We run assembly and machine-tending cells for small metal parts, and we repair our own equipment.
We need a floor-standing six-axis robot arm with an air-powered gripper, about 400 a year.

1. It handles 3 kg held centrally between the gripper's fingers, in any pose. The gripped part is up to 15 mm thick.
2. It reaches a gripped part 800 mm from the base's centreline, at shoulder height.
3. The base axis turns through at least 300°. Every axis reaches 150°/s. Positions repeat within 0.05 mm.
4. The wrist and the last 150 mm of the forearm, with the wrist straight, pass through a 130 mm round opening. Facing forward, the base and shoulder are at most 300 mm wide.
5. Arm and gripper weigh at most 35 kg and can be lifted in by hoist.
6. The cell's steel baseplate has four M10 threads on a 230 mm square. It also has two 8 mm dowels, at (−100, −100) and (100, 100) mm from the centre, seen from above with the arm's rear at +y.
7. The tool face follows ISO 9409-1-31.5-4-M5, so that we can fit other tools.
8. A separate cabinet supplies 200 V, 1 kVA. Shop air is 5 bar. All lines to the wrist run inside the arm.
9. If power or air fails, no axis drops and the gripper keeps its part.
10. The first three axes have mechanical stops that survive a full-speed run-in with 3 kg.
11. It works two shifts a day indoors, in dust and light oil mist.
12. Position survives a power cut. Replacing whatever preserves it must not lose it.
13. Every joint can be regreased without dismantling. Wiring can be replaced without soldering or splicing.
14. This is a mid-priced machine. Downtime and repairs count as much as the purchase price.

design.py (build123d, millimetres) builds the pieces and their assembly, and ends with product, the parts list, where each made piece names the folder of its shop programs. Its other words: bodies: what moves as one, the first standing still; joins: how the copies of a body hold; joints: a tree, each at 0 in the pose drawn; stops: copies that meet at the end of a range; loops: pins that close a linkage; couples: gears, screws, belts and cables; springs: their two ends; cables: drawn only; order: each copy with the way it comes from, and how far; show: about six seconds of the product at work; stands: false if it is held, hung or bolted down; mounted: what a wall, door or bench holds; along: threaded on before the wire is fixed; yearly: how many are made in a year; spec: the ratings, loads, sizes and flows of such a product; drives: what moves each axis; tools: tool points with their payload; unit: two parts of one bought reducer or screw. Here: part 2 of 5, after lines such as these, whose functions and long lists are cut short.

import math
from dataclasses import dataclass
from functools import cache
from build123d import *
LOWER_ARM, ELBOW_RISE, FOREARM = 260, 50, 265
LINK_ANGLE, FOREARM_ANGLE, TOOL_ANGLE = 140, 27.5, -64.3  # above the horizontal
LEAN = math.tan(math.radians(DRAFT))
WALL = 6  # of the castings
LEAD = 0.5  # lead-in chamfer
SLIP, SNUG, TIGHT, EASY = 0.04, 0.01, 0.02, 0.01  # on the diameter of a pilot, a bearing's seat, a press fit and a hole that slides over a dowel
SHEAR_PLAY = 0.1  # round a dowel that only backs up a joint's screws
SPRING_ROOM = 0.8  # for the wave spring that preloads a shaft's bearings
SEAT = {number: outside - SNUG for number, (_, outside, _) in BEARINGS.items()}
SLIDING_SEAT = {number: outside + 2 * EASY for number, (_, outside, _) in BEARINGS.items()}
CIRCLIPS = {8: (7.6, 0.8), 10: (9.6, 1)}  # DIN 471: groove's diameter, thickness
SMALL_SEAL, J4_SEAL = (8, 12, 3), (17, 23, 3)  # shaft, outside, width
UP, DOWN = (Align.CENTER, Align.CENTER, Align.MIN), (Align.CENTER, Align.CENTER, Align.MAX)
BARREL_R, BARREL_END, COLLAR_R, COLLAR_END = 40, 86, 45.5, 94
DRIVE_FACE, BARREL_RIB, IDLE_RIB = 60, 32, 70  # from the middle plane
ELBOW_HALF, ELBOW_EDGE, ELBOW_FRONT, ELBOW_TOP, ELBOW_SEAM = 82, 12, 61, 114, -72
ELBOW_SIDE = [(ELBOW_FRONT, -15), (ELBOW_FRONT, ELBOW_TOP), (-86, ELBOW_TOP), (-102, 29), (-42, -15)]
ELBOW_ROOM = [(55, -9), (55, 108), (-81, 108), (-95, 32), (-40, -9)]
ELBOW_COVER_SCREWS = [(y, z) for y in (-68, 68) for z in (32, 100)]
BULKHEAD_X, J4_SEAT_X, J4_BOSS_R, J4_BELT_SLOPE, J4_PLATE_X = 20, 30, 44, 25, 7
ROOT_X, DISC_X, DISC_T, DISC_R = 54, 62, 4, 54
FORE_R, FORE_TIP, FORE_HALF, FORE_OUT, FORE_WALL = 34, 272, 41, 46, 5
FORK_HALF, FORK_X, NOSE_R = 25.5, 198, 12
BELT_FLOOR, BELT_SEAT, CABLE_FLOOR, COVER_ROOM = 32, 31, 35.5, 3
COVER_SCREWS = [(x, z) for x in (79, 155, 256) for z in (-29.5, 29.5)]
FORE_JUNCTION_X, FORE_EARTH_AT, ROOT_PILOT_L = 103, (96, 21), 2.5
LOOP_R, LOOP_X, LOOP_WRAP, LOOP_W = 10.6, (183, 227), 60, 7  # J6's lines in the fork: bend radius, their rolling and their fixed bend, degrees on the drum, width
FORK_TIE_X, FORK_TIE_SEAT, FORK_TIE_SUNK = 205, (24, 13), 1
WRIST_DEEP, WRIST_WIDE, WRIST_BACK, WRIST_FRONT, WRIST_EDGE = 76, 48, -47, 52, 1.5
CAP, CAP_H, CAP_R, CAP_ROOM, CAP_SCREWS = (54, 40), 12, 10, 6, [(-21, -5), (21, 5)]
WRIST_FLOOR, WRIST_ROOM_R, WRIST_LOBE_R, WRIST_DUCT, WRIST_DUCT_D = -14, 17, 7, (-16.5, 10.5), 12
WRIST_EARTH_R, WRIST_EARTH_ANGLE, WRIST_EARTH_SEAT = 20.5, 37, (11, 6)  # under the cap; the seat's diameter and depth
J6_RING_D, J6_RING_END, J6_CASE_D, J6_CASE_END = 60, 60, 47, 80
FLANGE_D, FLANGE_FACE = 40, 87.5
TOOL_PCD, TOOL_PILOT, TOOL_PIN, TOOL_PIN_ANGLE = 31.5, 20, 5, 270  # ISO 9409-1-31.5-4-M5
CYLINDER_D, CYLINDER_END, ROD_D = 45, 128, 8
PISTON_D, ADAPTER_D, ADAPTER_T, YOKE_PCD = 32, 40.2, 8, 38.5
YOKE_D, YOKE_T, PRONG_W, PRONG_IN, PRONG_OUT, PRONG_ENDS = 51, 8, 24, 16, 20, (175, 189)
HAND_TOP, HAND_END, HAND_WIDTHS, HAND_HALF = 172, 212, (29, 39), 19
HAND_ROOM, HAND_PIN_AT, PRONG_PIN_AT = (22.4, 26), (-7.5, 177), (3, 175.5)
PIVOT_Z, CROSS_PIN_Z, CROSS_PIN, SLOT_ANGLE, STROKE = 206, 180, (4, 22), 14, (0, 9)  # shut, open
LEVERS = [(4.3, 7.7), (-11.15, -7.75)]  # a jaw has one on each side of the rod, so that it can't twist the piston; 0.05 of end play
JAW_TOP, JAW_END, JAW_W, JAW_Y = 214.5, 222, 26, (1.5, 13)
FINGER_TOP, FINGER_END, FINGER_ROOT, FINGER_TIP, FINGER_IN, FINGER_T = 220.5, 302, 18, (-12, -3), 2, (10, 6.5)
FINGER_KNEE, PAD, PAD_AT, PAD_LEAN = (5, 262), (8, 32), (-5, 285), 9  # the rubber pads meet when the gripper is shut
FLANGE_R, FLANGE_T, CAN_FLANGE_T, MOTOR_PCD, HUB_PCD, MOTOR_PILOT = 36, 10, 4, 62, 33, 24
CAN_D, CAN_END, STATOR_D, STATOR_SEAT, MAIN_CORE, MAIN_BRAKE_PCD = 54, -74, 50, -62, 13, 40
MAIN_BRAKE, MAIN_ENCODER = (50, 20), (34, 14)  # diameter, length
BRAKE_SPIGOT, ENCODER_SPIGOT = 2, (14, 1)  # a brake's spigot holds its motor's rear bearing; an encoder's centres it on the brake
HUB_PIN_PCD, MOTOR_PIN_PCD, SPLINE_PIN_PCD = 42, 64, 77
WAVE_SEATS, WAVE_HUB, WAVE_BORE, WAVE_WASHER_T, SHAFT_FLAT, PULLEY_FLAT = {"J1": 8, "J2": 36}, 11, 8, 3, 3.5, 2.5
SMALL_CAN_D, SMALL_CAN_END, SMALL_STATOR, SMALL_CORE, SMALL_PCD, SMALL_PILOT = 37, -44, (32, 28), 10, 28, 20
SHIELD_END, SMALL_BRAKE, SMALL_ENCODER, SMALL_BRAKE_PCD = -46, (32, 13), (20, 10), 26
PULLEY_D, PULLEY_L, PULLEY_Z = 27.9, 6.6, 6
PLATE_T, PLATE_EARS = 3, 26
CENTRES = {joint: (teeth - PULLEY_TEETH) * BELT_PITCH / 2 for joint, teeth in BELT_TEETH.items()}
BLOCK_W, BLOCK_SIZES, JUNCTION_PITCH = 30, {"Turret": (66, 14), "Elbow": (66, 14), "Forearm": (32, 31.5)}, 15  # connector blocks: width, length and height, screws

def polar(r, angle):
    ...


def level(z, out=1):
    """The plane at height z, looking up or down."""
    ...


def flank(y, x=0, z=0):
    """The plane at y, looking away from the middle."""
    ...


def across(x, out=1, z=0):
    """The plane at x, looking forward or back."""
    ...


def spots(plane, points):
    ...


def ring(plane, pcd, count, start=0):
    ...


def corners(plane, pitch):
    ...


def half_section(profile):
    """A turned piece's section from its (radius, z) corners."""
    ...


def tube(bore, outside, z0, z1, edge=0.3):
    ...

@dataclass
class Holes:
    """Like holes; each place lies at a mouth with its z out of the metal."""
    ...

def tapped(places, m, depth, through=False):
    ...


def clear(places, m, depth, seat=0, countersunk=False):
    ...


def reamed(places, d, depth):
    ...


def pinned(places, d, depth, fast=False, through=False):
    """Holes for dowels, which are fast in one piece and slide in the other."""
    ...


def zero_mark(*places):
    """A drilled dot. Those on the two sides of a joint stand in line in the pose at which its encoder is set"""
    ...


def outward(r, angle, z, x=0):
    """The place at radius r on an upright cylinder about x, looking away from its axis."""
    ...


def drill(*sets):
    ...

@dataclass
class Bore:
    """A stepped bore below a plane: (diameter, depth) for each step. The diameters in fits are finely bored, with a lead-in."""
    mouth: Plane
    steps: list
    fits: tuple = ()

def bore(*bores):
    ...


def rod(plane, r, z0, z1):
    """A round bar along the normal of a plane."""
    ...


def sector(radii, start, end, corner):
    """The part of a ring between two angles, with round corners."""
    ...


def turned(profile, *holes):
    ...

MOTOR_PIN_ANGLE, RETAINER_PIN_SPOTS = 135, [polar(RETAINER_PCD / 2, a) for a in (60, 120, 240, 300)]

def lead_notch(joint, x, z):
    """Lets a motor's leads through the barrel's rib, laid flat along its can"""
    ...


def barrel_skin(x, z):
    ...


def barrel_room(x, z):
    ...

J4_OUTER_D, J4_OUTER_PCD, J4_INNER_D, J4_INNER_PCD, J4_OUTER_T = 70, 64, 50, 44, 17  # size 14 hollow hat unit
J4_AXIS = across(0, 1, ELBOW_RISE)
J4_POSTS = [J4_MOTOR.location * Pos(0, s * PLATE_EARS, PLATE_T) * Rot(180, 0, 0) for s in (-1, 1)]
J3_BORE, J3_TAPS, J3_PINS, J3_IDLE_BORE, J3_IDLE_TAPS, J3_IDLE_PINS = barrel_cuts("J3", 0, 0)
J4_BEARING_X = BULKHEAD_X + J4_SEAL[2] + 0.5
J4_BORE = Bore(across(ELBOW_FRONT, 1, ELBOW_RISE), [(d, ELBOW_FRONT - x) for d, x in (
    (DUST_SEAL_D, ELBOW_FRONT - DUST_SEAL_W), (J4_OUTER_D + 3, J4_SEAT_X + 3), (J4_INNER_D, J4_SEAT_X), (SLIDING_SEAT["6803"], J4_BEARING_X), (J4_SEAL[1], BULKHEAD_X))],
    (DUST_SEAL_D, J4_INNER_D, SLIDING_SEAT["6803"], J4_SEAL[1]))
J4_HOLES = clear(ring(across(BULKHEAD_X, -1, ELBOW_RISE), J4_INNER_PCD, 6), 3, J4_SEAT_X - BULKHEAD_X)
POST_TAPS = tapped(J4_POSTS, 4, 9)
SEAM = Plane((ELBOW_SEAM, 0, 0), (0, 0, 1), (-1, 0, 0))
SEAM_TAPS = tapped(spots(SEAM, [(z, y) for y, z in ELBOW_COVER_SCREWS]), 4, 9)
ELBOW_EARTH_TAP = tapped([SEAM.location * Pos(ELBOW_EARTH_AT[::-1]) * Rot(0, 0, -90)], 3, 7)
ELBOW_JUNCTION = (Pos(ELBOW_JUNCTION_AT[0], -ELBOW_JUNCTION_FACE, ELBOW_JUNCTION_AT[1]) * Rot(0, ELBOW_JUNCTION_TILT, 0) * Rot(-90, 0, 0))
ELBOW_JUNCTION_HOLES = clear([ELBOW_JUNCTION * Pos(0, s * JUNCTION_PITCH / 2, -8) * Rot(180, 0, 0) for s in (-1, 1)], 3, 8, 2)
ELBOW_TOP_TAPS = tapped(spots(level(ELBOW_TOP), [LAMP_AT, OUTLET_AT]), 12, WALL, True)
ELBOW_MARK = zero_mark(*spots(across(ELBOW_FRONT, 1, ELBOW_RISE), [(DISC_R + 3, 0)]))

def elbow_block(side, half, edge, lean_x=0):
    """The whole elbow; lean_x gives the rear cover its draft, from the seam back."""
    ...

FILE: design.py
@cache
def elbow_skin():
    with BuildPart() as skin:
        add(elbow_block(ELBOW_SIDE, ELBOW_HALF, ELBOW_EDGE))
        split(bisect_by=SEAM, keep=Keep.BOTTOM)
        add(barrel_skin(0, 0))
    return skin.part


def seam_bosses(depth, taper=0):
    """The four bosses for the cover's screws, run out into the side walls."""
    with BuildPart() as bosses:
        with BuildSketch(SEAM):
            with Locations(*[(z, y + math.copysign(7, y)) for y, z in ELBOW_COVER_SCREWS]):
                SlotCenterToCenter(14, 13, rotation=90)
        extrude(amount=depth, taper=taper)
    return bosses.part


@cache
def elbow_room():
    with BuildPart() as room:
        add(elbow_block(ELBOW_ROOM, ELBOW_HALF - WALL, ELBOW_EDGE - WALL))
        split(bisect_by=SEAM, keep=Keep.BOTTOM)
        add([rod(Plane.XZ, BARREL_R, BARREL_RIB, ELBOW_HALF), rod(Plane.XZ, BARREL_R, -ELBOW_HALF, -IDLE_RIB)], mode=Mode.SUBTRACT)
        revolved = turned([(0, BULKHEAD_X), (30, BULKHEAD_X), (J4_BOSS_R, J4_SEAT_X), (J4_BOSS_R, ELBOW_FRONT), (0, ELBOW_FRONT)])
        add(revolved.moved(J4_AXIS.location), mode=Mode.SUBTRACT)
        add([rod(Plane(post), 7, J4_PLATE_X - ELBOW_FRONT, 0) for post in J4_POSTS], mode=Mode.SUBTRACT)
        add(seam_bosses(-16), mode=Mode.SUBTRACT)
        with BuildSketch(Plane(ELBOW_EARTH_TAP.places[0])), Locations((0, -11)):
            SlotCenterToCenter(22, 8, rotation=90)
        extrude(amount=-12, mode=Mode.SUBTRACT)
        with BuildSketch(Plane(ELBOW_JUNCTION)):
            SlotCenterToCenter(JUNCTION_PITCH, 12, rotation=90)
        extrude(amount=-6, mode=Mode.SUBTRACT)
        add([rod(Plane.XZ, BARREL_R - WALL, -IDLE_RIB, -40), rod(Plane.XZ, CAN_D / 2 + 2, -40, BARREL_RIB), lead_notch("J3", 0, 0)])
        with BuildPart(mode=Mode.ADD):
            add(barrel_room(0, 0))
            split(bisect_by=level(0), keep=Keep.BOTTOM)
    return room.part


def make_elbow_housing():
    with BuildPart() as housing:
        add(elbow_skin())
        add(elbow_room(), mode=Mode.SUBTRACT)
        bore(J3_BORE, J3_IDLE_BORE, J4_BORE)
        drill(J3_TAPS, J3_PINS, J3_IDLE_TAPS, J3_IDLE_PINS, J4_HOLES, POST_TAPS, SEAM_TAPS, ELBOW_EARTH_TAP, ELBOW_JUNCTION_HOLES, ELBOW_TOP_TAPS, ELBOW_MARK)
    return housing.part


ELBOW_COVER_HOLES = clear([p * Pos(0, 0, 32) for p in SEAM_TAPS.places], 4, 32, 24)


@cache
def elbow_cover_skin():
    with BuildPart() as skin:
        add(elbow_block(ELBOW_SIDE, ELBOW_HALF, ELBOW_EDGE, LEAN))
        split(bisect_by=SEAM, keep=Keep.TOP)
    return skin.part


@cache
def elbow_cover_room():
    with BuildPart() as room:
        add(elbow_block(ELBOW_ROOM, ELBOW_HALF - WALL, ELBOW_EDGE - WALL, 2 * LEAN))
        add(seam_bosses(30, -2), mode=Mode.SUBTRACT)
        split(bisect_by=SEAM, keep=Keep.TOP)
    return room.part


def make_elbow_cover():
    with BuildPart() as cover:
        add(elbow_cover_skin())
        add(elbow_cover_room(), mode=Mode.SUBTRACT)
        drill(ELBOW_COVER_HOLES)
    return cover.part


# ================================================================== forearm
FORE_X = DISC_X + DISC_T
J5_FLANGE_D, J5_FLANGE_FLATS, J5_PCD, J5_CASE_D, J5_HUB_D, J5_HUB_PCD, J5_FLANGE_T = 60, 51, 54, 48, 28, 22, 4  # size 17 flat unit
J5_SPOTS = [polar(J5_PCD / 2, side + a) for side in (0, 180) for a in (-45, 0, 45)]
J5_MOTOR_X = FOREARM - CENTRES["J5"]
ROOT_NOSE, SLEEVE_SEAT_D, SLEEVE_SEAT = ROOT_X - ROOT_PILOT_L, 14, (ROOT_X + 9, FORE_X + FORE_WALL)  # the nose centres the forearm in the reducer's brim
ROOT_BORE = Bore(across(ROOT_NOSE, -1), [(d, x - ROOT_NOSE) for d, x in zip((SLIDING_SEAT["6803"], J4_SEAL[1], SLEEVE_SEAT_D), (ROOT_X + 5 + SPRING_ROOM, *SLEEVE_SEAT))],
                 (SLIDING_SEAT["6803"], J4_SEAL[1], SLEEVE_SEAT_D))
ROOT_TAPS = tapped(ring(across(ROOT_X, -1), J4_OUTER_PCD, 8, 22.5), 3, 9)
J5_BORE = Bore(flank(-BELT_SEAT, FOREARM), [(J5_CASE_D, BELT_SEAT - FORK_HALF)], (J5_CASE_D,))
J5_TAPS = tapped(spots(J5_BORE.mouth, J5_SPOTS), 3, BELT_SEAT - FORK_HALF, True)
J5_IDLE_BORE = Bore(flank(CABLE_FLOOR, FOREARM), [(SLIDING_SEAT["6807"], CABLE_FLOOR - FORK_HALF)], (SLIDING_SEAT["6807"],))
J5_MOTOR_BORE = Bore(flank(-BELT_SEAT, J5_MOTOR_X), [(SMALL_CAN_D + 4, BELT_SEAT - FORK_HALF)])
J5_PLATE_TAPS = tapped(ring(flank(-BELT_SEAT, J5_MOTOR_X), 2 * PLATE_EARS, 2), 4, BELT_SEAT - FORK_HALF, True)
FORE_JUNCTION_HOLES = clear(spots(flank(-BELT_FLOOR, FORE_JUNCTION_X), [(0, s * JUNCTION_PITCH / 2) for s in (-1, 1)]), 3, BELT_FLOOR - FORK_HALF)
COVER_TAPS = [tapped(spots(flank(s * FORE_HALF), COVER_SCREWS), 3, 6.5) for s in (-1, 1)]
FORK_TIE_TAP = tapped([flank(CABLE_FLOOR - FORK_TIE_SUNK, FORK_TIE_X, 2 * LOOP_R).location], 3, 5.5)
FORE_EARTH_TAP = tapped([Pos(FORE_EARTH_AT[0], -FORK_HALF, FORE_EARTH_AT[1]) * Rot(-90, 0, 180)], 3, BELT_FLOOR - FORK_HALF, True)
FOREARM_MARKS = zero_mark(flank(DISC_R, DISC_X + DISC_T / 2).location, Pos(FOREARM, FORK_HALF + 4, FORE_R))


def fore_outline(inset=0, start=FORE_X):
    with BuildSketch() as outline:
        with Locations((FORE_TIP, 0)):
            Circle(FORE_R - inset)
        with Locations(((start + inset + FORE_TIP) / 2, 0)):
            Rectangle(FORE_TIP - start - inset, 2 * (FORE_R - inset))
    return outline.sketch


def fore_window():
    """The opening under a side cover, with the bosses for its screws."""
    with BuildSketch() as window:
        add(fore_outline(FORE_WALL))
        with Locations(*[(x, z + math.copysign(3, z)) for x, z in COVER_SCREWS]):
            SlotCenterToCenter(6, 9, rotation=90, mode=Mode.SUBTRACT)
        with Locations(*[(FORE_X + 7, z) for _, z in COVER_SCREWS[:2]]):
            Rectangle(12, 9, mode=Mode.SUBTRACT)
        offset(amount=-4.1)
        offset(amount=4.1)
    return window.sketch


def fork_gap():
    """The space in which the wrist swings, with the nose behind it."""
    with BuildPart() as gap:
        with BuildSketch(Plane.XZ):
            with Locations((FORK_X + 40, 0)):
                Rectangle(160, 2 * FORE_R + 8)
            with Locations((FORK_X - 30, 0)):
                RectangleRounded(60, 2 * FORE_R + 0.2, NOSE_R, mode=Mode.SUBTRACT)
        extrude(amount=FORK_HALF + 2, both=True)
        with BuildSketch(Plane.YZ):
            wide = FORK_HALF + LEAN * 40
            Polygon((-FORK_HALF, 0), (-wide, -40), (wide, -40), (FORK_HALF, 0), (wide, 40), (-wide, 40), align=None)
        extrude(amount=FORE_TIP + 50, mode=Mode.INTERSECT)
    return gap.part


def scallops(wall=0):
    """Room for the J6 ring at the two ends of J5's travel"""
    return [rod(Plane(Pos(FOREARM, 0, 0) * Rot(0, 90 + bend, 0)), J6_RING_D / 2 + 1.2 + wall, WRIST_FRONT - 4 - wall, J6_RING_END + 2 + wall) for bend in (-136, 136)]


@cache
def forearm_skin():
    with BuildPart() as skin:
        extrude(Plane.XZ * fore_outline(), FORE_HALF, both=True)
        add(fork_gap(), mode=Mode.SUBTRACT)
        add(scallops(), mode=Mode.SUBTRACT)
        pilot = (J4_INNER_D - SLIP) / 2
        root = turned([(0, ROOT_NOSE), (pilot, ROOT_NOSE, LEAD), (pilot, ROOT_X), (J4_OUTER_D / 2, ROOT_X, LEAD), (J4_OUTER_D / 2, DISC_X), (DISC_R, DISC_X), (DISC_R, FORE_X, 0.8), (0, FORE_X)])
        root = root.moved(across(0).location)
        for s in (-1, 1):
            root = root.split(Plane((FORE_X, 0, s * FORE_R), z_dir=(1, 0, s * LEAN)), Keep.BOTTOM)
        add(root)
    return skin.part


@cache
def forearm_rooms(reach=FORE_HALF):
    """The belt's side, and the motor's room that runs out into the cable's side."""
    with BuildPart() as rooms:
        extrude(Plane.XZ.offset(BELT_FLOOR) * fore_window(), reach - BELT_FLOOR, dir=(0, -1, 0))
        add(scallops(4), mode=Mode.SUBTRACT)
        extrude(Plane.XZ.offset(-CABLE_FLOOR) * fore_window(), reach - CABLE_FLOOR, dir=(0, 1, 0))
        with BuildSketch(Plane.XZ.offset(FORK_HALF)):
            add(fore_window())
            with Locations((FORK_X - FORE_WALL - 100, 0)):
                RectangleRounded(200, 2 * FORE_R - 9, NOSE_R - 4, mode=Mode.INTERSECT)
        extrude(amount=FORK_HALF + CABLE_FLOOR, dir=(0, 1, 0))
    return rooms.part


def plate_seat():
    with BuildSketch() as seat:
        RectangleRounded(2 * PLATE_EARS + 20, 46, 9)
    return seat.sketch


def j5_flange(play=0):
    """Its two flats clear the bosses of the cover's screws"""
    with BuildSketch() as flange:
        Circle((J5_FLANGE_D + play) / 2)
        Rectangle(2 * J5_FLANGE_D, J5_FLANGE_FLATS + play, mode=Mode.INTERSECT)
        if play:
            fillet([v for v in flange.vertices() if abs(v.Y) > 1], 6.5)
    return flange.sketch


def fork_tie_seat():
    with BuildSketch() as seat, Locations((5, 0)):
        RectangleRounded(*FORK_TIE_SEAT, 3.5)
    return seat.sketch


def make_forearm():
    with BuildPart() as forearm:
        add(forearm_skin())
        add(forearm_rooms(), mode=Mode.SUBTRACT)
        extrude(J5_MOTOR_BORE.mouth * plate_seat(), 2, mode=Mode.SUBTRACT)
        extrude(J5_BORE.mouth * j5_flange(1), FORE_HALF - BELT_SEAT, mode=Mode.SUBTRACT)
        extrude(FORK_TIE_TAP.places[0] * fork_tie_seat(), FORK_TIE_SUNK, mode=Mode.SUBTRACT)
        bore(ROOT_BORE, J5_BORE, J5_IDLE_BORE, J5_MOTOR_BORE)
        drill(ROOT_TAPS, J5_TAPS, J5_PLATE_TAPS, FORE_JUNCTION_HOLES, *COVER_TAPS, FORK_TIE_TAP, FORE_EARTH_TAP, FOREARM_MARKS)
    return forearm.part


FORE_COVER_T, FORE_COVER_EDGE = FORE_OUT - FORE_HALF, 3
FORE_COVER_HOLES = clear(spots(level(FORE_COVER_T), COVER_SCREWS), 3, FORE_COVER_T, 1.6)


def fore_cover_outline():
    with BuildSketch() as outline:
        add(fore_outline(start=FORE_X + 0.5))
        fillet(outline.vertices().group_by(Axis.X)[0], 4)
    return outline.sketch


def fore_cover_room():
    with BuildSketch() as room:
        with Locations(((FORE_TIP + FORE_X + 34) / 2, 0)):
            RectangleRounded(FORE_TIP - FORE_X + 14, 52, 20)
    return room.sketch


def make_forearm_cover():
    with BuildPart() as cover:
        extrude(fore_cover_outline(), FORE_COVER_T)
        fillet(cover.faces().sort_by(Axis.Z)[-1].edges(), FORE_COVER_EDGE)
        extrude(fore_cover_room(), COVER_ROOM, mode=Mode.SUBTRACT)
        drill(FORE_COVER_HOLES)
    return cover.part


# ================================================================== wrist
WRIST_HALF, J5_HUB_FACE, JOURNAL_FACE, JOURNAL_D, J6_STATOR_Z = WRIST_WIDE / 2, 18, 19, 34.5, 16
J6_RING_SCREWS, J6_HUB_D, J6_HUB_END = (49, 18), 37, 80.5
J6_SPLINE_D, J6_CASE_PCD, J6_SPLINE_Z = 40, 35, J6_RING_END - 3  # size 11 cup set; its ring stands out of the case and sits in the wrist ring
WRIST_DRIVE_BORE = Bore(flank(-WRIST_HALF), [(J5_CASE_D + 1, 4), (J5_HUB_D, WRIST_HALF - J5_HUB_FACE), (SLIDING_SEAT["686"], 16), (10, 17)], (J5_HUB_D, SLIDING_SEAT["686"]))
WRIST_HUB_TAPS = tapped(ring(flank(-J5_HUB_FACE), J5_HUB_PCD, 6), 3, 6)
WRIST_JOURNAL_BORE = Bore(flank(WRIST_HALF), [(JOURNAL_D, WRIST_HALF - JOURNAL_FACE)], (JOURNAL_D,))
JOURNAL_SPOTS = [polar(13.5, a) for a in (55, 125, 235, 305)]
WRIST_JOURNAL_TAPS = tapped(spots(flank(JOURNAL_FACE), JOURNAL_SPOTS), 3, 7)
WRIST_CABLE_FLOOR = 9.5
WRIST_EARTH_BORE = Bore(Plane((*polar(WRIST_EARTH_R, WRIST_EARTH_ANGLE), WRIST_BACK), polar(1, WRIST_EARTH_ANGLE - 90), (0, 0, -1)), [WRIST_EARTH_SEAT])
WRIST_EARTH_TAP = tapped([WRIST_EARTH_BORE.mouth.offset(-WRIST_EARTH_SEAT[1]).location], 3, 6)
WRIST_MARK = zero_mark(flank(WRIST_HALF, *polar(FORE_R + 3, 180 + FOREARM_ANGLE - TOOL_ANGLE)).location)
WRIST_STATOR_BORE = Bore(level(WRIST_FRONT), [(SMALL_STATOR[0], WRIST_FRONT - J6_STATOR_Z), (28, WRIST_FRONT - J6_STATOR_Z + 2)], (SMALL_STATOR[0],))
WRIST_REAR_BORE = Bore(level(WRIST_FLOOR, -1), [(SEAT["688"], 5 + BRAKE_SPIGOT)], (SEAT["688"],))
WRIST_SHAFT_WAY = Holes([level(WRIST_FLOOR, -1).location], 12, J6_STATOR_Z - WRIST_FLOOR)
WRIST_DUCT_WAY = Holes([Pos(*WRIST_DUCT, WRIST_FLOOR) * Rot(180, 0, 0)], WRIST_DUCT_D, J6_STATOR_Z - WRIST_FLOOR + 6, through=False)
WRIST_BRAKE_TAPS = tapped(ring(level(WRIST_FLOOR, -1), SMALL_BRAKE_PCD, 2), 2.5, 6)
WRIST_CAP_TAPS = tapped([Pos(x, y, WRIST_BACK) * Rot(180, 0, 0) for x, y in CAP_SCREWS], 2.5, 7)
WRIST_RING_TAPS = tapped(corners(level(WRIST_FRONT), J6_RING_SCREWS), 2.5, 7.5)


def wrist_room():
    """Room for the brake and the encoder, with a lobe for their leads."""
    with BuildSketch() as room:
        Circle(WRIST_ROOM_R)
        with Locations(WRIST_DUCT):
            Circle(WRIST_LOBE_R)
    return room.sketch


def wrist_cable_pocket():
    with BuildSketch() as pocket:
        with Locations((-4, 0)):
            SlotOverall(26, 16)
    return pocket.sketch


def make_wrist_body():
    with BuildPart() as wrist:
        with Locations((0, 0, WRIST_BACK)):
            Box(WRIST_DEEP, WRIST_WIDE, WRIST_FRONT - WRIST_BACK, align=UP)
        fillet(wrist.edges().filter_by(Axis.Z), WRIST_EDGE)
        extrude(level(WRIST_BACK) * wrist_room(), WRIST_FLOOR - WRIST_BACK, mode=Mode.SUBTRACT)
        extrude(flank(WRIST_CABLE_FLOOR) * wrist_cable_pocket(), JOURNAL_FACE - WRIST_CABLE_FLOOR, mode=Mode.SUBTRACT)
        bore(WRIST_DRIVE_BORE, WRIST_JOURNAL_BORE, WRIST_STATOR_BORE, WRIST_REAR_BORE, WRIST_EARTH_BORE)
        drill(WRIST_SHAFT_WAY, WRIST_DUCT_WAY, WRIST_HUB_TAPS, WRIST_BRAKE_TAPS, WRIST_CAP_TAPS, WRIST_RING_TAPS, WRIST_JOURNAL_TAPS, WRIST_EARTH_TAP, WRIST_MARK)
    return wrist.part


CAP_HOLES = clear([Pos(x, -y, CAP_H) for x, y in CAP_SCREWS], 2.5, CAP_H, 6)


def cap_outline():
    with BuildSketch() as outline:
        RectangleRounded(*CAP, CAP_R + 1)
    return outline.sketch


def make_wrist_cap():
    with BuildPart() as cap:
        extrude(cap_outline(), CAP_H)
        fillet(cap.faces().sort_by(Axis.Z)[-1].edges(), CAP_R)
        extrude(level(CAP_ROOM, -1) * wrist_room(), CAP_ROOM, mode=Mode.SUBTRACT)
        drill(CAP_HOLES)
    return cap.part


# The journal is screwed down once its bearing has lined it up with the reducer's; the bearing floats in the fork
JOURNAL_BEARING, JOURNAL_END, JOURNAL_BORE, JOURNAL_PLAY = CABLE_FLOOR - 8, CABLE_FLOOR + 0.5, 19, 0.2
JOURNAL = [(JOURNAL_BORE / 2, JOURNAL_FACE, 1), ((JOURNAL_D - JOURNAL_PLAY) / 2, JOURNAL_FACE, LEAD), ((JOURNAL_D - JOURNAL_PLAY) / 2, WRIST_HALF + 1), (17.5 + SNUG / 2, WRIST_HALF + 2),
           (17.5 + SNUG / 2, JOURNAL_BEARING + 7), (19, JOURNAL_BEARING + 7), (19, JOURNAL_END, 0.3), (JOURNAL_BORE / 2, JOURNAL_END, 1.2)]
JOURNAL_HOLES = clear(spots(level(JOURNAL_END), JOURNAL_SPOTS), 3, JOURNAL_END - JOURNAL_FACE, 3)
DRUM_TURN = 90 - LOOP_WRAP - (90 + FOREARM_ANGLE - TOOL_ANGLE)  # where the lines leave the hub, on the wrist
DRUM_BORE_D, DRUM_FLANGE, DRUM_HUB = JOURNAL_BORE - 2, (46, 1), (4 * LOOP_R - LOOP_W, 6.5)  # of the cable drum: diameter and height
J6_SEAL_Z = J6_SPLINE_Z - SMALL_SEAL[2]
J6_RING = [(5, WRIST_FRONT + SPRING_ROOM), (SLIDING_SEAT["688"] / 2, WRIST_FRONT + SPRING_ROOM), (SLIDING_SEAT["688"] / 2, WRIST_FRONT - 5, 0.3), (16 - SLIP / 2, WRIST_FRONT - 5, LEAD),
           (16 - SLIP / 2, WRIST_FRONT), (J6_RING_D / 2, WRIST_FRONT, 0.3), (J6_RING_D / 2, J6_RING_END, LEAD), (J6_SPLINE_D / 2, J6_RING_END, LEAD), (J6_SPLINE_D / 2, J6_SPLINE_Z),
           (SMALL_SEAL[1] / 2, J6_SPLINE_Z, 0.3), (SMALL_SEAL[1] / 2, J6_SEAL_Z), (5, J6_SEAL_Z)]
J6_RING_MARK, FLANGE_MARK = zero_mark(outward(J6_RING_D / 2, 90, J6_RING_END - 3)), zero_mark(outward(FLANGE_D / 2, 90, FLANGE_FACE - 4))
J6_RING_T = J6_RING_END - WRIST_FRONT
J6_RING_HOLES = clear(corners(level(J6_RING_END), J6_RING_SCREWS), 2.5, J6_RING_T, 2.7)
J6_CASE_HOLES = clear(ring(level(WRIST_FRONT - 5, -1), J6_CASE_PCD, 6), 2.5, J6_SPLINE_Z - WRIST_FRONT + 5, 7.6)
FLANGE_T_TOOL = FLANGE_FACE - J6_HUB_END
TOOL_FLANGE = [(6, J6_HUB_END - 2, 0.3), (8 - SLIP / 2, J6_HUB_END - 2, 0.3), (8 - SLIP / 2, J6_HUB_END), (FLANGE_D / 2, J6_HUB_END, 0.3),
               (FLANGE_D / 2, FLANGE_FACE, LEAD), (TOOL_PILOT / 2, FLANGE_FACE, LEAD), (TOOL_PILOT / 2, FLANGE_FACE - 4), (6, FLANGE_FACE - 4, 0.3)]
HUB_SCREW_SPOTS = [polar(TOOL_PCD / 2, a) for a in (-15, 15, 165, 195)]
HUB_PIN_SPOT = polar(TOOL_PCD / 2 - 2, TOOL_PIN_ANGLE + 180)
FLANGE_HOLES = clear(spots(level(FLANGE_FACE), HUB_SCREW_SPOTS), 3, FLANGE_T_TOOL, 3.2)
FLANGE_TAPS = tapped(ring(level(FLANGE_FACE), TOOL_PCD, 4, 45), 5, FLANGE_T_TOOL, True)
FLANGE_PIN = pinned(ring(level(FLANGE_FACE), TOOL_PCD, 1, TOOL_PIN_ANGLE), TOOL_PIN, FLANGE_T_TOOL, through=True)  # H7; the pin is fast in the tool
FLANGE_HUB_PIN = pinned(spots(level(FLANGE_FACE), [HUB_PIN_SPOT]), 3, FLANGE_T_TOOL, True, True)


def make_wrist_journal():
    return turned(JOURNAL, JOURNAL_HOLES)


def make_cable_drum():
    """Lines the journal and turns with it. J6's lines wind on its hub, and a curved channel leads them to the bore"""
    (flange_d, flange_t), (hub_d, hub_h), r = DRUM_FLANGE, DRUM_HUB, DRUM_BORE_D / 2
    floor, sleeve = JOURNAL_END + flange_t, JOURNAL_BORE / 2 - 0.1
    with BuildPart() as drum:
        revolve(half_section([(r, JOURNAL_FACE, 0.4), (sleeve, JOURNAL_FACE, 0.3), (sleeve, JOURNAL_END, 1), (flange_d / 2, JOURNAL_END), (flange_d / 2, floor), (r, floor, 1)]), Axis.Z)
        with BuildSketch(level(floor)) as hub:
            Circle(hub_d / 2)
            Circle(r + 1, mode=Mode.SUBTRACT)
            with Locations(Rot(0, 0, DRUM_TURN) * Pos(LOOP_R)):
                add(sector((LOOP_R - LOOP_W / 2, 2 * LOOP_R), -180, 0, 0.5), mode=Mode.SUBTRACT)
            offset(amount=-1)
            offset(amount=1)
        extrude(amount=hub_h)
    return drum.part


def make_wrist_ring():
    return turned(J6_RING, J6_RING_HOLES, J6_CASE_HOLES, J6_RING_MARK)


def make_tool_flange():
    return turned(TOOL_FLANGE, FLANGE_HOLES, FLANGE_TAPS, FLANGE_PIN, FLANGE_HUB_PIN, FLANGE_MARK)


# ================================================================== gripper: two springs close it, air opens it
YOKE_END, ADAPTER_END, YOKE_SOCKET = CYLINDER_END + YOKE_T, FLANGE_FACE + ADAPTER_T, CYLINDER_END + 1.5
PISTON_TOP, PISTON_T, SPRING_SEAT, PISTON_BOSS_D = 98.5, 7.5, YOKE_END - 2, 14
ROD_BUSH, WEAR_BAND, RUN = (10, 6), (2.5, 1.55), 0.03  # the piston runs on these alone: the bush's outside and length, the band's width and thickness, and their play
CYLINDER_FLOOR, CYLINDER_PORT_D = PISTON_TOP - 1, 3  # the pads meet before the piston is home
RELIEF_D, RELIEF_FLOOR = 20, CYLINDER_FLOOR - 0.5  # lets the air under the piston
AIR_RING, AIR_RING_ROOM = (6, 1.5), 1.15  # between the adapter and the cylinder
ADAPTER = [(2.1, FLANGE_FACE - 3), ((TOOL_PILOT - SLIP) / 2, FLANGE_FACE - 3, LEAD), ((TOOL_PILOT - SLIP) / 2, FLANGE_FACE), ((ADAPTER_D - SLIP) / 2, FLANGE_FACE, 0.3),
           ((ADAPTER_D - SLIP) / 2, ADAPTER_END, LEAD), (AIR_RING[0] / 2 + AIR_RING[1], ADAPTER_END), (AIR_RING[0] / 2 + AIR_RING[1], ADAPTER_END - AIR_RING_ROOM), (2.1, ADAPTER_END - AIR_RING_ROOM)]
ADAPTER_PORT = tapped([level(FLANGE_FACE - 3, -1).location], 5, 7)
ADAPTER_HOLES = clear(ring(level(ADAPTER_END), TOOL_PCD, 4, 45), 5, ADAPTER_T, 5.1)

ADAPTER_PIN = pinned([place * Pos(0, 0, ADAPTER_T) for place in FLANGE_PIN.places], TOOL_PIN, ADAPTER_T, True, True)
SKIRT_ANGLES, SKIRT_Z = (0, 90, 180), FLANGE_FACE + ADAPTER_T / 2 + 0.2
ADAPTER_TAPS = tapped([outward(ADAPTER_D / 2, a, SKIRT_Z) for a in SKIRT_ANGLES], 3, 7)
CYLINDER = [(CYLINDER_PORT_D / 2, ADAPTER_END), (ADAPTER_D / 2, ADAPTER_END), (ADAPTER_D / 2, FLANGE_FACE + 0.2, 0.3), (CYLINDER_D / 2, FLANGE_FACE + 0.2, 0.3),
            (CYLINDER_D / 2, YOKE_SOCKET, 0.3), (PISTON_D / 2, YOKE_SOCKET, 0.8), (PISTON_D / 2, CYLINDER_FLOOR),
            (RELIEF_D / 2, CYLINDER_FLOOR), (RELIEF_D / 2, RELIEF_FLOOR), (CYLINDER_PORT_D / 2, RELIEF_FLOOR)]
SKIRT_HOLES = clear([outward(CYLINDER_D / 2, a, SKIRT_Z) for a in SKIRT_ANGLES], 3, (CYLINDER_D - ADAPTER_D) / 2 + 0.2, countersunk=True)
YOKE_SPOTS = [polar(YOKE_PCD / 2, a) for a in (30, 150, 210, 330)]
CYLINDER_TAPS = tapped(spots(level(YOKE_SOCKET), YOKE_SPOTS), 3, 8)
PISTON_R, PISTON_BOSS_END = PISTON_D / 2 - 0.15, YOKE_SOCKET - STROKE[1]  # the boss ends the opening stroke
BAND_Z, SEAL_Z = PISTON_TOP + 2.1, PISTON_TOP + PISTON_T - 2.1
PISTON_GROOVES = [(PISTON_D - RUN - 2 * WEAR_BAND[1], WEAR_BAND[0], BAND_Z), (PISTON_D - 3.4, 2.5, SEAL_Z)]  # diameter, width and middle; the second is for a 2 mm cord
PISTON = [(0, PISTON_TOP), (PISTON_R, PISTON_TOP, 0.3), *((r, z + s * wide / 2) for d, wide, z in PISTON_GROOVES for s in (-1, 1) for r in (PISTON_R, d / 2)[::-s]),
          (PISTON_R, PISTON_TOP + PISTON_T, 0.3), (PISTON_BOSS_D / 2, PISTON_TOP + PISTON_T), (PISTON_BOSS_D / 2, PISTON_BOSS_END, 0.3), ((ROD_D - RUN) / 2, PISTON_BOSS_END),
          ((ROD_D - RUN) / 2, CROSS_PIN_Z + 5, LEAD), (0, CROSS_PIN_Z + 5)]
PISTON_PIN = reamed([across(ROD_D / 2, 1, CROSS_PIN_Z).location], CROSS_PIN[0] - TIGHT, ROD_D)
# 8.2 N/mm: 135 N and 490 MPa shut, 209 N and 760 MPa open, when its ground ends leave it 2.8 short of solid
SPRING = {"wire": 2.8, "outer": 30, "active_coils": 3.8, "free_length": 44.5, "fitted_length": SPRING_SEAT - PISTON_TOP - PISTON_T}
SPRING_GROOVE = (16, SPRING["outer"] + 0.6)  # round the bush's boss
# It stands inside the first, and is wound the other way, so that their coils can't catch.
# 4.1 N/mm: 66 N and 450 MPa shut, 102 N and 710 MPa open, when its ground ends leave it 3 short of solid
INNER_SPRING = {"wire": 2, "outer": 20.8, "active_coils": 6, "free_length": 44, "fitted_length": SPRING["fitted_length"]}
YOKE_DISC = [(0, YOKE_SOCKET), ((CYLINDER_D + SLIP) / 2, YOKE_SOCKET), ((CYLINDER_D + SLIP) / 2, CYLINDER_END, 0.3), (YOKE_D / 2, CYLINDER_END, 0.3)]
YOKE_HOLES = clear(spots(level(YOKE_END), YOKE_SPOTS), 3, YOKE_END - YOKE_SOCKET, 3.2)
YOKE_GUIDE = reamed([level(YOKE_END).location], ROD_BUSH[0], YOKE_END - YOKE_SOCKET)
YOKE_VENT = Holes(spots(level(SPRING_SEAT, -1), [(-11.3, 0)]), 2, YOKE_END - SPRING_SEAT)  # for the springs' room; it opens between the two
YOKE_PINS, PRONG_PINS, HAND_YOKE_PINS, HAND_PRONG_PINS = (  # two dowels hold the body in each prong
    reamed([flank(s * face, *at).location for s in (-1, 1)], d - TIGHT, face - back)
    for face, back in ((PRONG_OUT, PRONG_IN), (PRONG_IN, HAND_ROOM[1] / 2 - 1)) for at, d in ((HAND_PIN_AT, 4), (PRONG_PIN_AT, 3)))
HAND_ACCESS = [Holes([across(s * (HAND_WIDTHS[0] / 2 + 1.5), s, CROSS_PIN_Z).location], d, 5.5) for s, d in ((1, 4.5), (-1, 2.5))]  # for the cross pin, and for a punch that drives it out
HAND_PIVOT = reamed([across(HAND_WIDTHS[1] / 2, 1, PIVOT_Z).location], 4 - TIGHT, HAND_WIDTHS[1])
JAW_PIVOT = reamed([across(LEVERS[0][1], 1, PIVOT_Z).location], 4.03, LEVERS[0][1] - LEVERS[1][0])
JAW_HOLE = clear(spots(level(JAW_TOP, -1), [(0, -sum(JAW_Y) / 2)]), 4, FINGER_TOP - JAW_TOP)
SLOT_W, SLOT_ENDS, TINE, SEAT_PLAY = CROSS_PIN[0] + 0.1, (-10, 1.5), 5, 0.06
HAND_SEAT = PRONG_IN - SEAT_PLAY / 2


def make_tool_adapter():
    return turned(ADAPTER, ADAPTER_PORT, ADAPTER_HOLES, ADAPTER_PIN, ADAPTER_TAPS)


def make_cylinder():
    return turned(CYLINDER, SKIRT_HOLES, CYLINDER_TAPS)


def make_piston():
    return turned(PISTON, PISTON_PIN)


def make_spring():
    return turned(tube(SPRING["outer"] - 2 * SPRING["wire"], SPRING["outer"], 0, SPRING["fitted_length"], 0.1))


def make_inner_spring():
    return turned(tube(INNER_SPRING["outer"] - 2 * INNER_SPRING["wire"], INNER_SPRING["outer"], 0, INNER_SPRING["fitted_length"], 0.1))


def prong_end(x):
    """Where the prongs' slanted end lies at x."""
    return sum(PRONG_ENDS) / 2 - x * (PRONG_ENDS[1] - PRONG_ENDS[0]) / PRONG_W


def prong_side(half, start):
    with BuildSketch() as side:
        Polygon((-half, start), (half, start), (half, prong_end(half)), (-half, prong_end(-half)), align=None)
    return side.sketch


def make_yoke():
    with BuildPart() as yoke:
        revolve(half_section([*YOKE_DISC, (YOKE_D / 2, YOKE_END), (0, YOKE_END)]), Axis.Z)
        revolve(half_section([(d / 2, z) for d, ends in zip(SPRING_GROOVE, ((SPRING_SEAT, YOKE_SOCKET), (YOKE_SOCKET, SPRING_SEAT))) for z in ends]), Axis.Z, mode=Mode.SUBTRACT)
        for y in (-PRONG_IN, PRONG_OUT):
            extrude(Plane.XZ.offset(-y) * prong_side(PRONG_W / 2, YOKE_END), PRONG_OUT - PRONG_IN, dir=(0, -1, 0))
        drill(YOKE_HOLES, YOKE_GUIDE, YOKE_VENT, YOKE_PINS, PRONG_PINS)
    return yoke.part


def hand_outline():
    top, end = HAND_WIDTHS[0] / 2, HAND_WIDTHS[1] / 2
    with BuildSketch() as outline:
        Polygon((-top, HAND_TOP), (top, HAND_TOP), (end, HAND_END), (-end, HAND_END), align=None)
    return outline.sketch


def hand_room():
    with BuildSketch() as room:
        RectangleRounded(*HAND_ROOM, 3.5)
    return room.sketch


def prong_seat():
    """The slanted step that takes a prong."""
    far = HAND_WIDTHS[1] / 2
    with BuildSketch() as seat:
        Polygon((-far, HAND_TOP - 8), (far, HAND_TOP - 8), (far, prong_end(far) + SEAT_PLAY), (-far, prong_end(-far) + SEAT_PLAY), align=None)
    return seat.sketch


def make_gripper_body():
    with BuildPart() as hand:
        extrude(Plane.XZ * hand_outline(), HAND_HALF, both=True)
        for s in (-1, 1):
            extrude(Plane.XZ.offset(-s * HAND_SEAT) * prong_seat(), 4, dir=(0, s, 0), mode=Mode.SUBTRACT)
        extrude(level(HAND_TOP) * hand_room(), HAND_END - HAND_TOP, mode=Mode.SUBTRACT)
        drill(HAND_YOKE_PINS, HAND_PRONG_PINS, HAND_PIVOT, *HAND_ACCESS)
    return hand.part


def on_slot(along, aside):
    """A point (y, z) of a lever, measured from the cross pin up its slot and across it."""
    c, s = polar(1, -SLOT_ANGLE)
    return along * s + aside * c, CROSS_PIN_Z - along * c + aside * s


def lever_outline():
    top = SLOT_ENDS[1] + TINE
    with BuildSketch() as outline:
        Polygon(on_slot(top, -TINE), on_slot(top, TINE), on_slot(SLOT_ENDS[0] - 3, TINE), (8, JAW_TOP), (JAW_Y[0], JAW_TOP), (JAW_Y[0], PIVOT_Z + 5),
                (-3, PIVOT_Z + 5), (-5.5, PIVOT_Z + 2), on_slot(SLOT_ENDS[0], -TINE), align=None)
        fillet([v for v in outline.vertices() if abs(v.Y - PIVOT_Z - 5) < 0.01 and v.X > 0], 1.6)
        fillet(outline.vertices().sort_by(Axis.Y)[:2], 3)
    return outline.sketch


def lever_slot():
    with BuildSketch() as slot, Locations(on_slot(sum(SLOT_ENDS) / 2, 0)):
        SlotCenterToCenter(SLOT_ENDS[1] - SLOT_ENDS[0], SLOT_W, rotation=90 - SLOT_ANGLE)
    return slot.sketch


def make_jaw():
    with BuildPart() as jaw:
        with Locations((0, sum(JAW_Y) / 2, JAW_TOP)):
            Box(JAW_W, JAW_Y[1] - JAW_Y[0], JAW_END - JAW_TOP, align=UP)
        with Locations((0, sum(JAW_Y) / 2, FINGER_TOP)):
            Box(FINGER_ROOT + SEAT_PLAY, JAW_W, JAW_END - FINGER_TOP, align=UP, mode=Mode.SUBTRACT)
        for near, far in LEVERS:
            extrude(across(near) * (lever_outline() - lever_slot()), far - near, dir=(1, 0, 0))
        drill(JAW_PIVOT, JAW_HOLE)
    return jaw.part


def finger_outline():
    root = FINGER_ROOT / 2
    with BuildSketch() as outline:
        Polygon((-root, FINGER_TOP), (root, FINGER_TOP), (root, JAW_END + 1), FINGER_KNEE, (FINGER_TIP[1], FINGER_END), (FINGER_TIP[0], FINGER_END),
                (-root, JAW_END + 1), align=None)
    return outline.sketch


def finger_tap(hand):
    return tapped(spots(level(FINGER_TOP, -1), [(0, -hand * sum(JAW_Y) / 2)]), 4, 8)


def make_left_finger():
    with BuildPart() as finger:
        extrude(Plane.XZ.offset(-FINGER_IN) * finger_outline(), FINGER_T[0], dir=(0, 1, 0))
        taper = (FINGER_T[0] - FINGER_T[1]) / (FINGER_END - FINGER_TOP)
        split(bisect_by=Plane((0, FINGER_IN + FINGER_T[0], FINGER_TOP), z_dir=(0, 1, taper)), keep=Keep.BOTTOM)
        drill(finger_tap(1))
    return finger.part


def make_right_finger():
    with BuildPart() as finger:
        add(make_left_finger())
        mirror(about=Plane.XZ, mode=Mode.REPLACE)
    return finger.part


# ================================================================== motors of J1 to J3
# z = 0 is the motor's front face; the shaft points to +z.
# The rear bearing locates the rotor: its outer ring lies between the can's shoulder and the brake's spigot, its inner ring between
# the shaft's shoulder and a circlip. The front bearing slides in its seat, against a wave spring.
CAN_FRONT, CAN_FLOOR, FRONT_BEARING, REAR_BEARING = -FLANGE_T, STATOR_SEAT - 2, -FLANGE_T - 2, CAN_END + BRAKE_SPIGOT
MAIN_SEAT, FRONT_SEAT, FRONT_SHOULDER = SEAT["6900"] / 2, SLIDING_SEAT["6900"] / 2, FRONT_BEARING + 6 + SPRING_ROOM
MOTOR_FLANGE = [(9, 3, 0.3), (9, -1), (8.5, -1), (8.5, FRONT_SHOULDER), (FRONT_SEAT, FRONT_SHOULDER), (FRONT_SEAT, FRONT_BEARING, LEAD),
                (STATOR_D / 2 - SLIP / 2, FRONT_BEARING, LEAD), (STATOR_D / 2 - SLIP / 2, CAN_FRONT), (FLANGE_R - SLIP / 2, CAN_FRONT, 0.3),
                (FLANGE_R - SLIP / 2, 0, 0.3), (MOTOR_PILOT / 2 - SLIP / 2, 0), (MOTOR_PILOT / 2 - SLIP / 2, 3, LEAD)]
MOTOR_FLANGE_HOLES = clear(ring(level(0), MOTOR_PCD, 8, 22.5), 4, FLANGE_T, 4.2)
MOTOR_TIE_HOLES = clear(ring(level(0), MOTOR_PCD, 2, 90), 3, FLANGE_T, 3.5)
HUB_TAPS = tapped(ring(level(0), HUB_PCD, 8), 5, FLANGE_T + 2, True)
HUB_PINS = pinned(ring(level(0), HUB_PIN_PCD, 2, 22.5), 6, 8.5, True)
# The pilot alone centres a motor in its barrel. The barrel's dowels stand in radial slots of the flange, and clear of the can.
CAN_PINS = clear(ring(level(CAN_FRONT), MOTOR_PIN_PCD, 2, MOTOR_PIN_ANGLE), 5, CAN_FLANGE_T)
MOTOR_CAN = [(STATOR_D / 2, CAN_FRONT, LEAD), (STATOR_D / 2, STATOR_SEAT), (23, STATOR_SEAT), (23, CAN_FLOOR), (9.5, CAN_FLOOR, 0.3), (9.5, REAR_BEARING + 6),
             (MAIN_SEAT, REAR_BEARING + 6), (MAIN_SEAT, CAN_END, LEAD), (CAN_D / 2, CAN_END, LEAD), (CAN_D / 2, CAN_FRONT - CAN_FLANGE_T),
             (FLANGE_R - SLIP / 2, CAN_FRONT - CAN_FLANGE_T, LEAD), (FLANGE_R - SLIP / 2, CAN_FRONT, 0.3)]
CAN_HOLES = clear(ring(level(CAN_FRONT), MOTOR_PCD, 8, 22.5), 4, CAN_FLANGE_T)
CAN_TIE_TAPS = tapped(ring(level(CAN_FRONT), MOTOR_PCD, 2, 90), 3, CAN_FLANGE_T, True)
CAN_BRAKE_TAPS = tapped(ring(level(CAN_END, -1), MAIN_BRAKE_PCD, 3, 60), 3, CAN_FLOOR - CAN_END, True)
MAIN_LEAD_Z = STATOR_SEAT + 1  # over the end turns
CAN_LEAD_HOLE = Holes([across(CAN_D / 2, 1, MAIN_LEAD_Z).location], 5.5, 4.5)
MAIN_ENCODER_Z = CAN_END - MAIN_BRAKE[1]
WAVE_WASHER = [(2.15, 0), (7, 0), (7, WAVE_WASHER_T, 0.2), (2.15, WAVE_WASHER_T, 0.2)]  # a plain thick washer that clamps the wave generator


def dowel_slots():
    with BuildSketch() as slots, PolarLocations(MOTOR_PIN_PCD / 2, 2, MOTOR_PIN_ANGLE):
        SlotCenterToCenter(0.6, 5 + SHEAR_PLAY)
    return slots.sketch


def make_motor_flange():
    with BuildPart() as flange:
        revolve(half_section(MOTOR_FLANGE), Axis.Z)
        extrude(dowel_slots(), -FLANGE_T, mode=Mode.SUBTRACT)
        drill(MOTOR_FLANGE_HOLES, MOTOR_TIE_HOLES, HUB_TAPS, HUB_PINS)
    return flange.part


def make_motor_can():
    return turned(MOTOR_CAN, CAN_HOLES, CAN_TIE_TAPS, CAN_BRAKE_TAPS, CAN_LEAD_HOLE, CAN_PINS)


def main_shaft(joint):
    seat, tail, shoulder = WAVE_SEATS[joint], MAIN_ENCODER_Z - 11, REAR_BEARING + 6
    nose, tip = WAVE_BORE / 2 - 0.01, seat + WAVE_HUB - 0.5
    return [(0, tail), (4, tail, LEAD), (4, CAN_END), (5, CAN_END, 0.2), (5, shoulder), (MAIN_CORE / 2, shoulder, LEAD), (MAIN_CORE / 2, FRONT_BEARING, LEAD),
            (5, FRONT_BEARING), (5, seat, 0.2), (nose, seat), (nose, tip, 0.3), (0, tip)]


def shaft_tap(joint):
    return tapped([Pos(0, 0, WAVE_SEATS[joint] + WAVE_HUB - 0.5)], 4, 9)


MAIN_FLATS = {joint: [(SHAFT_FLAT, CAN_END, -1), (SHAFT_FLAT, seat, 1)] for joint, seat in WAVE_SEATS.items()}


def circlip_groove(shaft, z):
    """Its diameter, and its two ends behind a bearing at z."""
    d, thick = CIRCLIPS[shaft]
    return d, z - thick - 0.1, z


MAIN_GROOVE = circlip_groove(10, REAR_BEARING)


def flatted(profile, flats, *holes, groove=None):
    """Each flat is (distance from the axis, start, way it runs out). The tail's drives the brake disc and the code disc, the nose's a wave generator or pulley."""
    with BuildPart() as shaft:
        revolve(half_section(profile), Axis.Z)
        if groove:
            revolve(half_section([(r, z) for r, ends in ((groove[0] / 2, groove[1:]), (groove[0], groove[:0:-1])) for z in ends]), Axis.Z, mode=Mode.SUBTRACT)
        for height, start, way in flats:
            with Locations((height + 1, 0, start)):
                Box(2, 10, 40, align=UP if way > 0 else DOWN, mode=Mode.SUBTRACT)
        drill(*holes)
    return shaft.part


def make_j1_shaft():
    return flatted(main_shaft("J1"), MAIN_FLATS["J1"], shaft_tap("J1"), groove=MAIN_GROOVE)


def make_arm_shaft():
    return flatted(main_shaft("J2"), MAIN_FLATS["J2"], shaft_tap("J2"), groove=MAIN_GROOVE)


def make_wave_washer():
    return turned(WAVE_WASHER)


# ================================================================== motors of J4 to J6 and their belts
SMALL_FLOOR, SMALL_STATOR_Z, SHIELD_FRONT, SMALL_BORE = -7, -9, SMALL_CAN_END + 5, SMALL_STATOR[0] / 2
# A wave spring at the front bearing holds each rotor back against its brake's spigot; J6, whose gear pulls, has a circlip too.
SMALL_SEAT, SMALL_FRONT_SEAT, SMALL_SHOULDER = SEAT["688"] / 2, SLIDING_SEAT["688"] / 2, SMALL_FLOOR + 5 + SPRING_ROOM
SMALL_CAN = [(6.75, 2, 0.3), (6.75, SMALL_SHOULDER), (SMALL_FRONT_SEAT, SMALL_SHOULDER), (SMALL_FRONT_SEAT, SMALL_FLOOR, 0.3), (14, SMALL_FLOOR), (14, SMALL_STATOR_Z), (SMALL_BORE, SMALL_STATOR_Z),
             (SMALL_BORE, SMALL_CAN_END, LEAD), (SMALL_CAN_D / 2, SMALL_CAN_END, 0.3), (SMALL_CAN_D / 2, 0, 0.3), (SMALL_PILOT / 2, 0), (SMALL_PILOT / 2, 2, LEAD)]
SMALL_CAN_TAPS = tapped(ring(level(0), SMALL_PCD, 4, 45), 3, -SMALL_STATOR_Z, True)
SMALL_LEAD_Z = SMALL_STATOR_Z - SMALL_STATOR[1] + 1
SMALL_LEAD_HOLE = Holes([across(SMALL_CAN_D / 2, 1, SMALL_LEAD_Z).location], 4.5, 4)
END_SHIELD = [(SMALL_SEAT, SHIELD_FRONT, 0.3), (SMALL_SEAT, SHIELD_END, 0.3), (SMALL_CAN_D / 2, SHIELD_END, 0.3),
              (SMALL_CAN_D / 2, SMALL_CAN_END), (SMALL_BORE - SLIP / 2, SMALL_CAN_END), (SMALL_BORE - SLIP / 2, SHIELD_FRONT, LEAD)]
SHIELD_TAPS = tapped(ring(level(SHIELD_END, -1), SMALL_BRAKE_PCD, 2, 90), 2.5, SHIELD_FRONT - SHIELD_END, True)
SMALL_TAIL, SHAFT_TIP, PULLEY_BORE, HOLLOW_BORE = SMALL_BRAKE[1] + 8, PULLEY_Z + PULLEY_L, 6, 16
SMALL_SHAFT = [(0, SHIELD_END - SMALL_TAIL), (4, SHIELD_END - SMALL_TAIL, LEAD), (4, SHIELD_FRONT), (SMALL_CORE / 2, SHIELD_FRONT, 0.3), (SMALL_CORE / 2, SMALL_FLOOR, 0.3),
               (4, SMALL_FLOOR), (4, PULLEY_Z, 0.3), (PULLEY_BORE / 2 - 0.01, PULLEY_Z), (PULLEY_BORE / 2 - 0.01, SHAFT_TIP, 0.3), (0, SHAFT_TIP)]
SMALL_FLATS, J5_FLATS, J6_FLATS = [(SHAFT_FLAT, SHIELD_END, -1), (PULLEY_FLAT, PULLEY_Z, 1)], [(PULLEY_FLAT, BELT_SEAT + PULLEY_Z, 1)], [(SHAFT_FLAT, WRIST_FLOOR - 0.3, -1)]
J6_TAIL, J6_BEARING_Z, J6_WAVE_Z, AIR_BORE = WRIST_FLOOR - SMALL_TAIL, WRIST_FLOOR + BRAKE_SPIGOT, J6_SPLINE_Z + 1, 4
J6_CUP, J6_WAVE_T = 28, 5
J6_CUP_FLOOR, J6_GROOVE = J6_WAVE_Z + 15.5, circlip_groove(8, J6_BEARING_Z)
J6_TIP = J6_CUP_FLOOR + SMALL_SEAL[2] + 0.5  # past a seal in the cup's floor, so that the shaft's bore stays dry
PIPE_D, PIPE_BORE, PIPE_ENDS, BUSH_Z = 3, 2, (-46.5, FLANGE_FACE - 6), J6_TAIL - 0.5
ELBOW_DROP, ELBOW_LEG, ELBOW_TURN = 2.3, 9, 157  # the push-in elbow on the pipe's rear end
J6_SHAFT = [(AIR_BORE / 2, J6_TAIL, LEAD), (4, J6_TAIL, 0.3), (4, J6_BEARING_Z + 5), (SMALL_CORE / 2, J6_BEARING_Z + 5, 0.3), (SMALL_CORE / 2, WRIST_FRONT - 5, 0.3),
            (4, WRIST_FRONT - 5), (4, J6_TIP, LEAD), (AIR_BORE / 2, J6_TIP, LEAD)]
J4_PULLEY_X, J4_WAVE_X, J4_SHAFT_BORE = J4_PLATE_X - PLATE_T + PULLEY_Z, J4_SEAT_X + 0.5, 12.5
J4_TIP, J4_FLATS = SLEEVE_SEAT[0] - 0.3, [(HOLLOW_BORE / 2 - 0.5, J4_PULLEY_X + PULLEY_L - 0.6, -1)]
J4_SHAFT = [(J4_SHAFT_BORE / 2, J4_PULLEY_X, 0.3), (HOLLOW_BORE / 2 - 0.01, J4_PULLEY_X, 0.3), (HOLLOW_BORE / 2 - 0.01, J4_PULLEY_X + PULLEY_L), (8.5, J4_PULLEY_X + PULLEY_L, 0.2),
            (8.5, J4_BEARING_X + 5), (9.5, J4_BEARING_X + 5, 0.3), (9.5, J4_WAVE_X + 6), (10.5, J4_WAVE_X + 6), (10.5, ROOT_X - 4), (9.5, ROOT_X - 4), (9.5, ROOT_X), (8.5, ROOT_X),
            (8.5, J4_TIP, LEAD), (J4_SHAFT_BORE / 2, J4_TIP, 0.3)]
CABLE_SLEEVE = [(5, J4_PULLEY_X - 3, 0.3), (5.8, J4_PULLEY_X - 3, 0.2), (5.8, SLEEVE_SEAT[0]), (SLEEVE_SEAT_D / 2 + TIGHT, SLEEVE_SEAT[0], LEAD), (SLEEVE_SEAT_D / 2 + TIGHT, SLEEVE_SEAT[1]),
                (8.5, SLEEVE_SEAT[1]), (8.5, SLEEVE_SEAT[1] + 2, 0.3), (5, SLEEVE_SEAT[1] + 2, 1)]
J5_END, J5_WAVE_Z, J5_WAVE_T, J5_CUP_FLOOR, J5_CUP, J4_CUP = BELT_SEAT + J5_FLANGE_T, 28.5, 5.5, 25, 43, 36
# The input shafts of J4 and J5 get their bearings on the bench, pressed on by the inner rings; the outer rings slide into their seats, one against a wave spring.
J5_BEARINGS = (J5_HUB_FACE - 10, J5_CUP_FLOOR - 1 - SPRING_ROOM - 5)  # a 686 in the wrist body and a 688 in the cup's hub, wide apart for the belt's pull
J5_SHAFT = [(0, J5_BEARINGS[0]), (3, J5_BEARINGS[0], 0.3), (3, J5_BEARINGS[0] + 5), (4, J5_BEARINGS[0] + 5, 0.2), (4, J5_BEARINGS[0] + 6), (5, J5_BEARINGS[0] + 6, 0.3),
            (5, J5_BEARINGS[1], 0.2), (4, J5_BEARINGS[1]), (4, BELT_SEAT + PULLEY_Z, 0.3), (PULLEY_BORE / 2 - 0.01, BELT_SEAT + PULLEY_Z),
            (PULLEY_BORE / 2 - 0.01, BELT_SEAT + SHAFT_TIP, 0.3), (0, BELT_SEAT + SHAFT_TIP)]
GREASE_COVER_T, J5_SEAL_Z = 1.5, -2  # the seal's boss reaches into the wave generator
GREASE_COVER = [(SMALL_SEAL[1] / 2, J5_SEAL_Z, 0.2), (7.5, J5_SEAL_Z, 0.2), (7.5, -0.7), (J5_CUP / 2 + 0.03, -0.7, 0.2), (J5_CUP / 2 + 0.03, 0), (J5_FLANGE_D / 2, 0),
                (J5_FLANGE_D / 2, GREASE_COVER_T), (4.5, GREASE_COVER_T), (4.5, J5_SEAL_Z + SMALL_SEAL[2]), (SMALL_SEAL[1] / 2, J5_SEAL_Z + SMALL_SEAL[2])]
GREASE_COVER_HOLES = clear(spots(level(GREASE_COVER_T), J5_SPOTS), 3, GREASE_COVER_T)
PLATE_HOLES = [clear(ring(level(PLATE_T), SMALL_PCD, 4, 45), 3, PLATE_T, countersunk=True), Holes([Pos(0, 0, PLATE_T)], SMALL_PILOT + 0.2, PLATE_T)]
PULLEY_RIM, SET_SCREW_Z = 0.7, 3.5
PULLEY_TAP, HOLLOW_PULLEY_TAP = (tapped([across(PULLEY_D / 2, 1, SET_SCREW_Z).location], 3, (PULLEY_D - d) / 2 + 2, True) for d in (PULLEY_BORE, HOLLOW_BORE))


def make_small_can():
    return turned(SMALL_CAN, SMALL_CAN_TAPS, SMALL_LEAD_HOLE)


def make_end_shield():
    return turned(END_SHIELD, SHIELD_TAPS)


def make_small_shaft():
    return flatted(SMALL_SHAFT, SMALL_FLATS)


def make_j4_shaft():
    return flatted(J4_SHAFT, J4_FLATS)


def make_j5_shaft():
    return flatted(J5_SHAFT, J5_FLATS)


def make_j6_shaft():
    return flatted(J6_SHAFT, J6_FLATS, groove=J6_GROOVE)


def make_cable_sleeve():
    return turned(CABLE_SLEEVE)


def with_j5_flats(profile, holes):
    with BuildPart() as piece:
        revolve(half_section(profile), Axis.Z)
        Box(2 * J5_FLANGE_D, J5_FLANGE_FLATS, 4 * J5_END, mode=Mode.INTERSECT)
        drill(holes)
    return piece.part


def make_grease_cover():
    return with_j5_flats(GREASE_COVER, GREASE_COVER_HOLES)
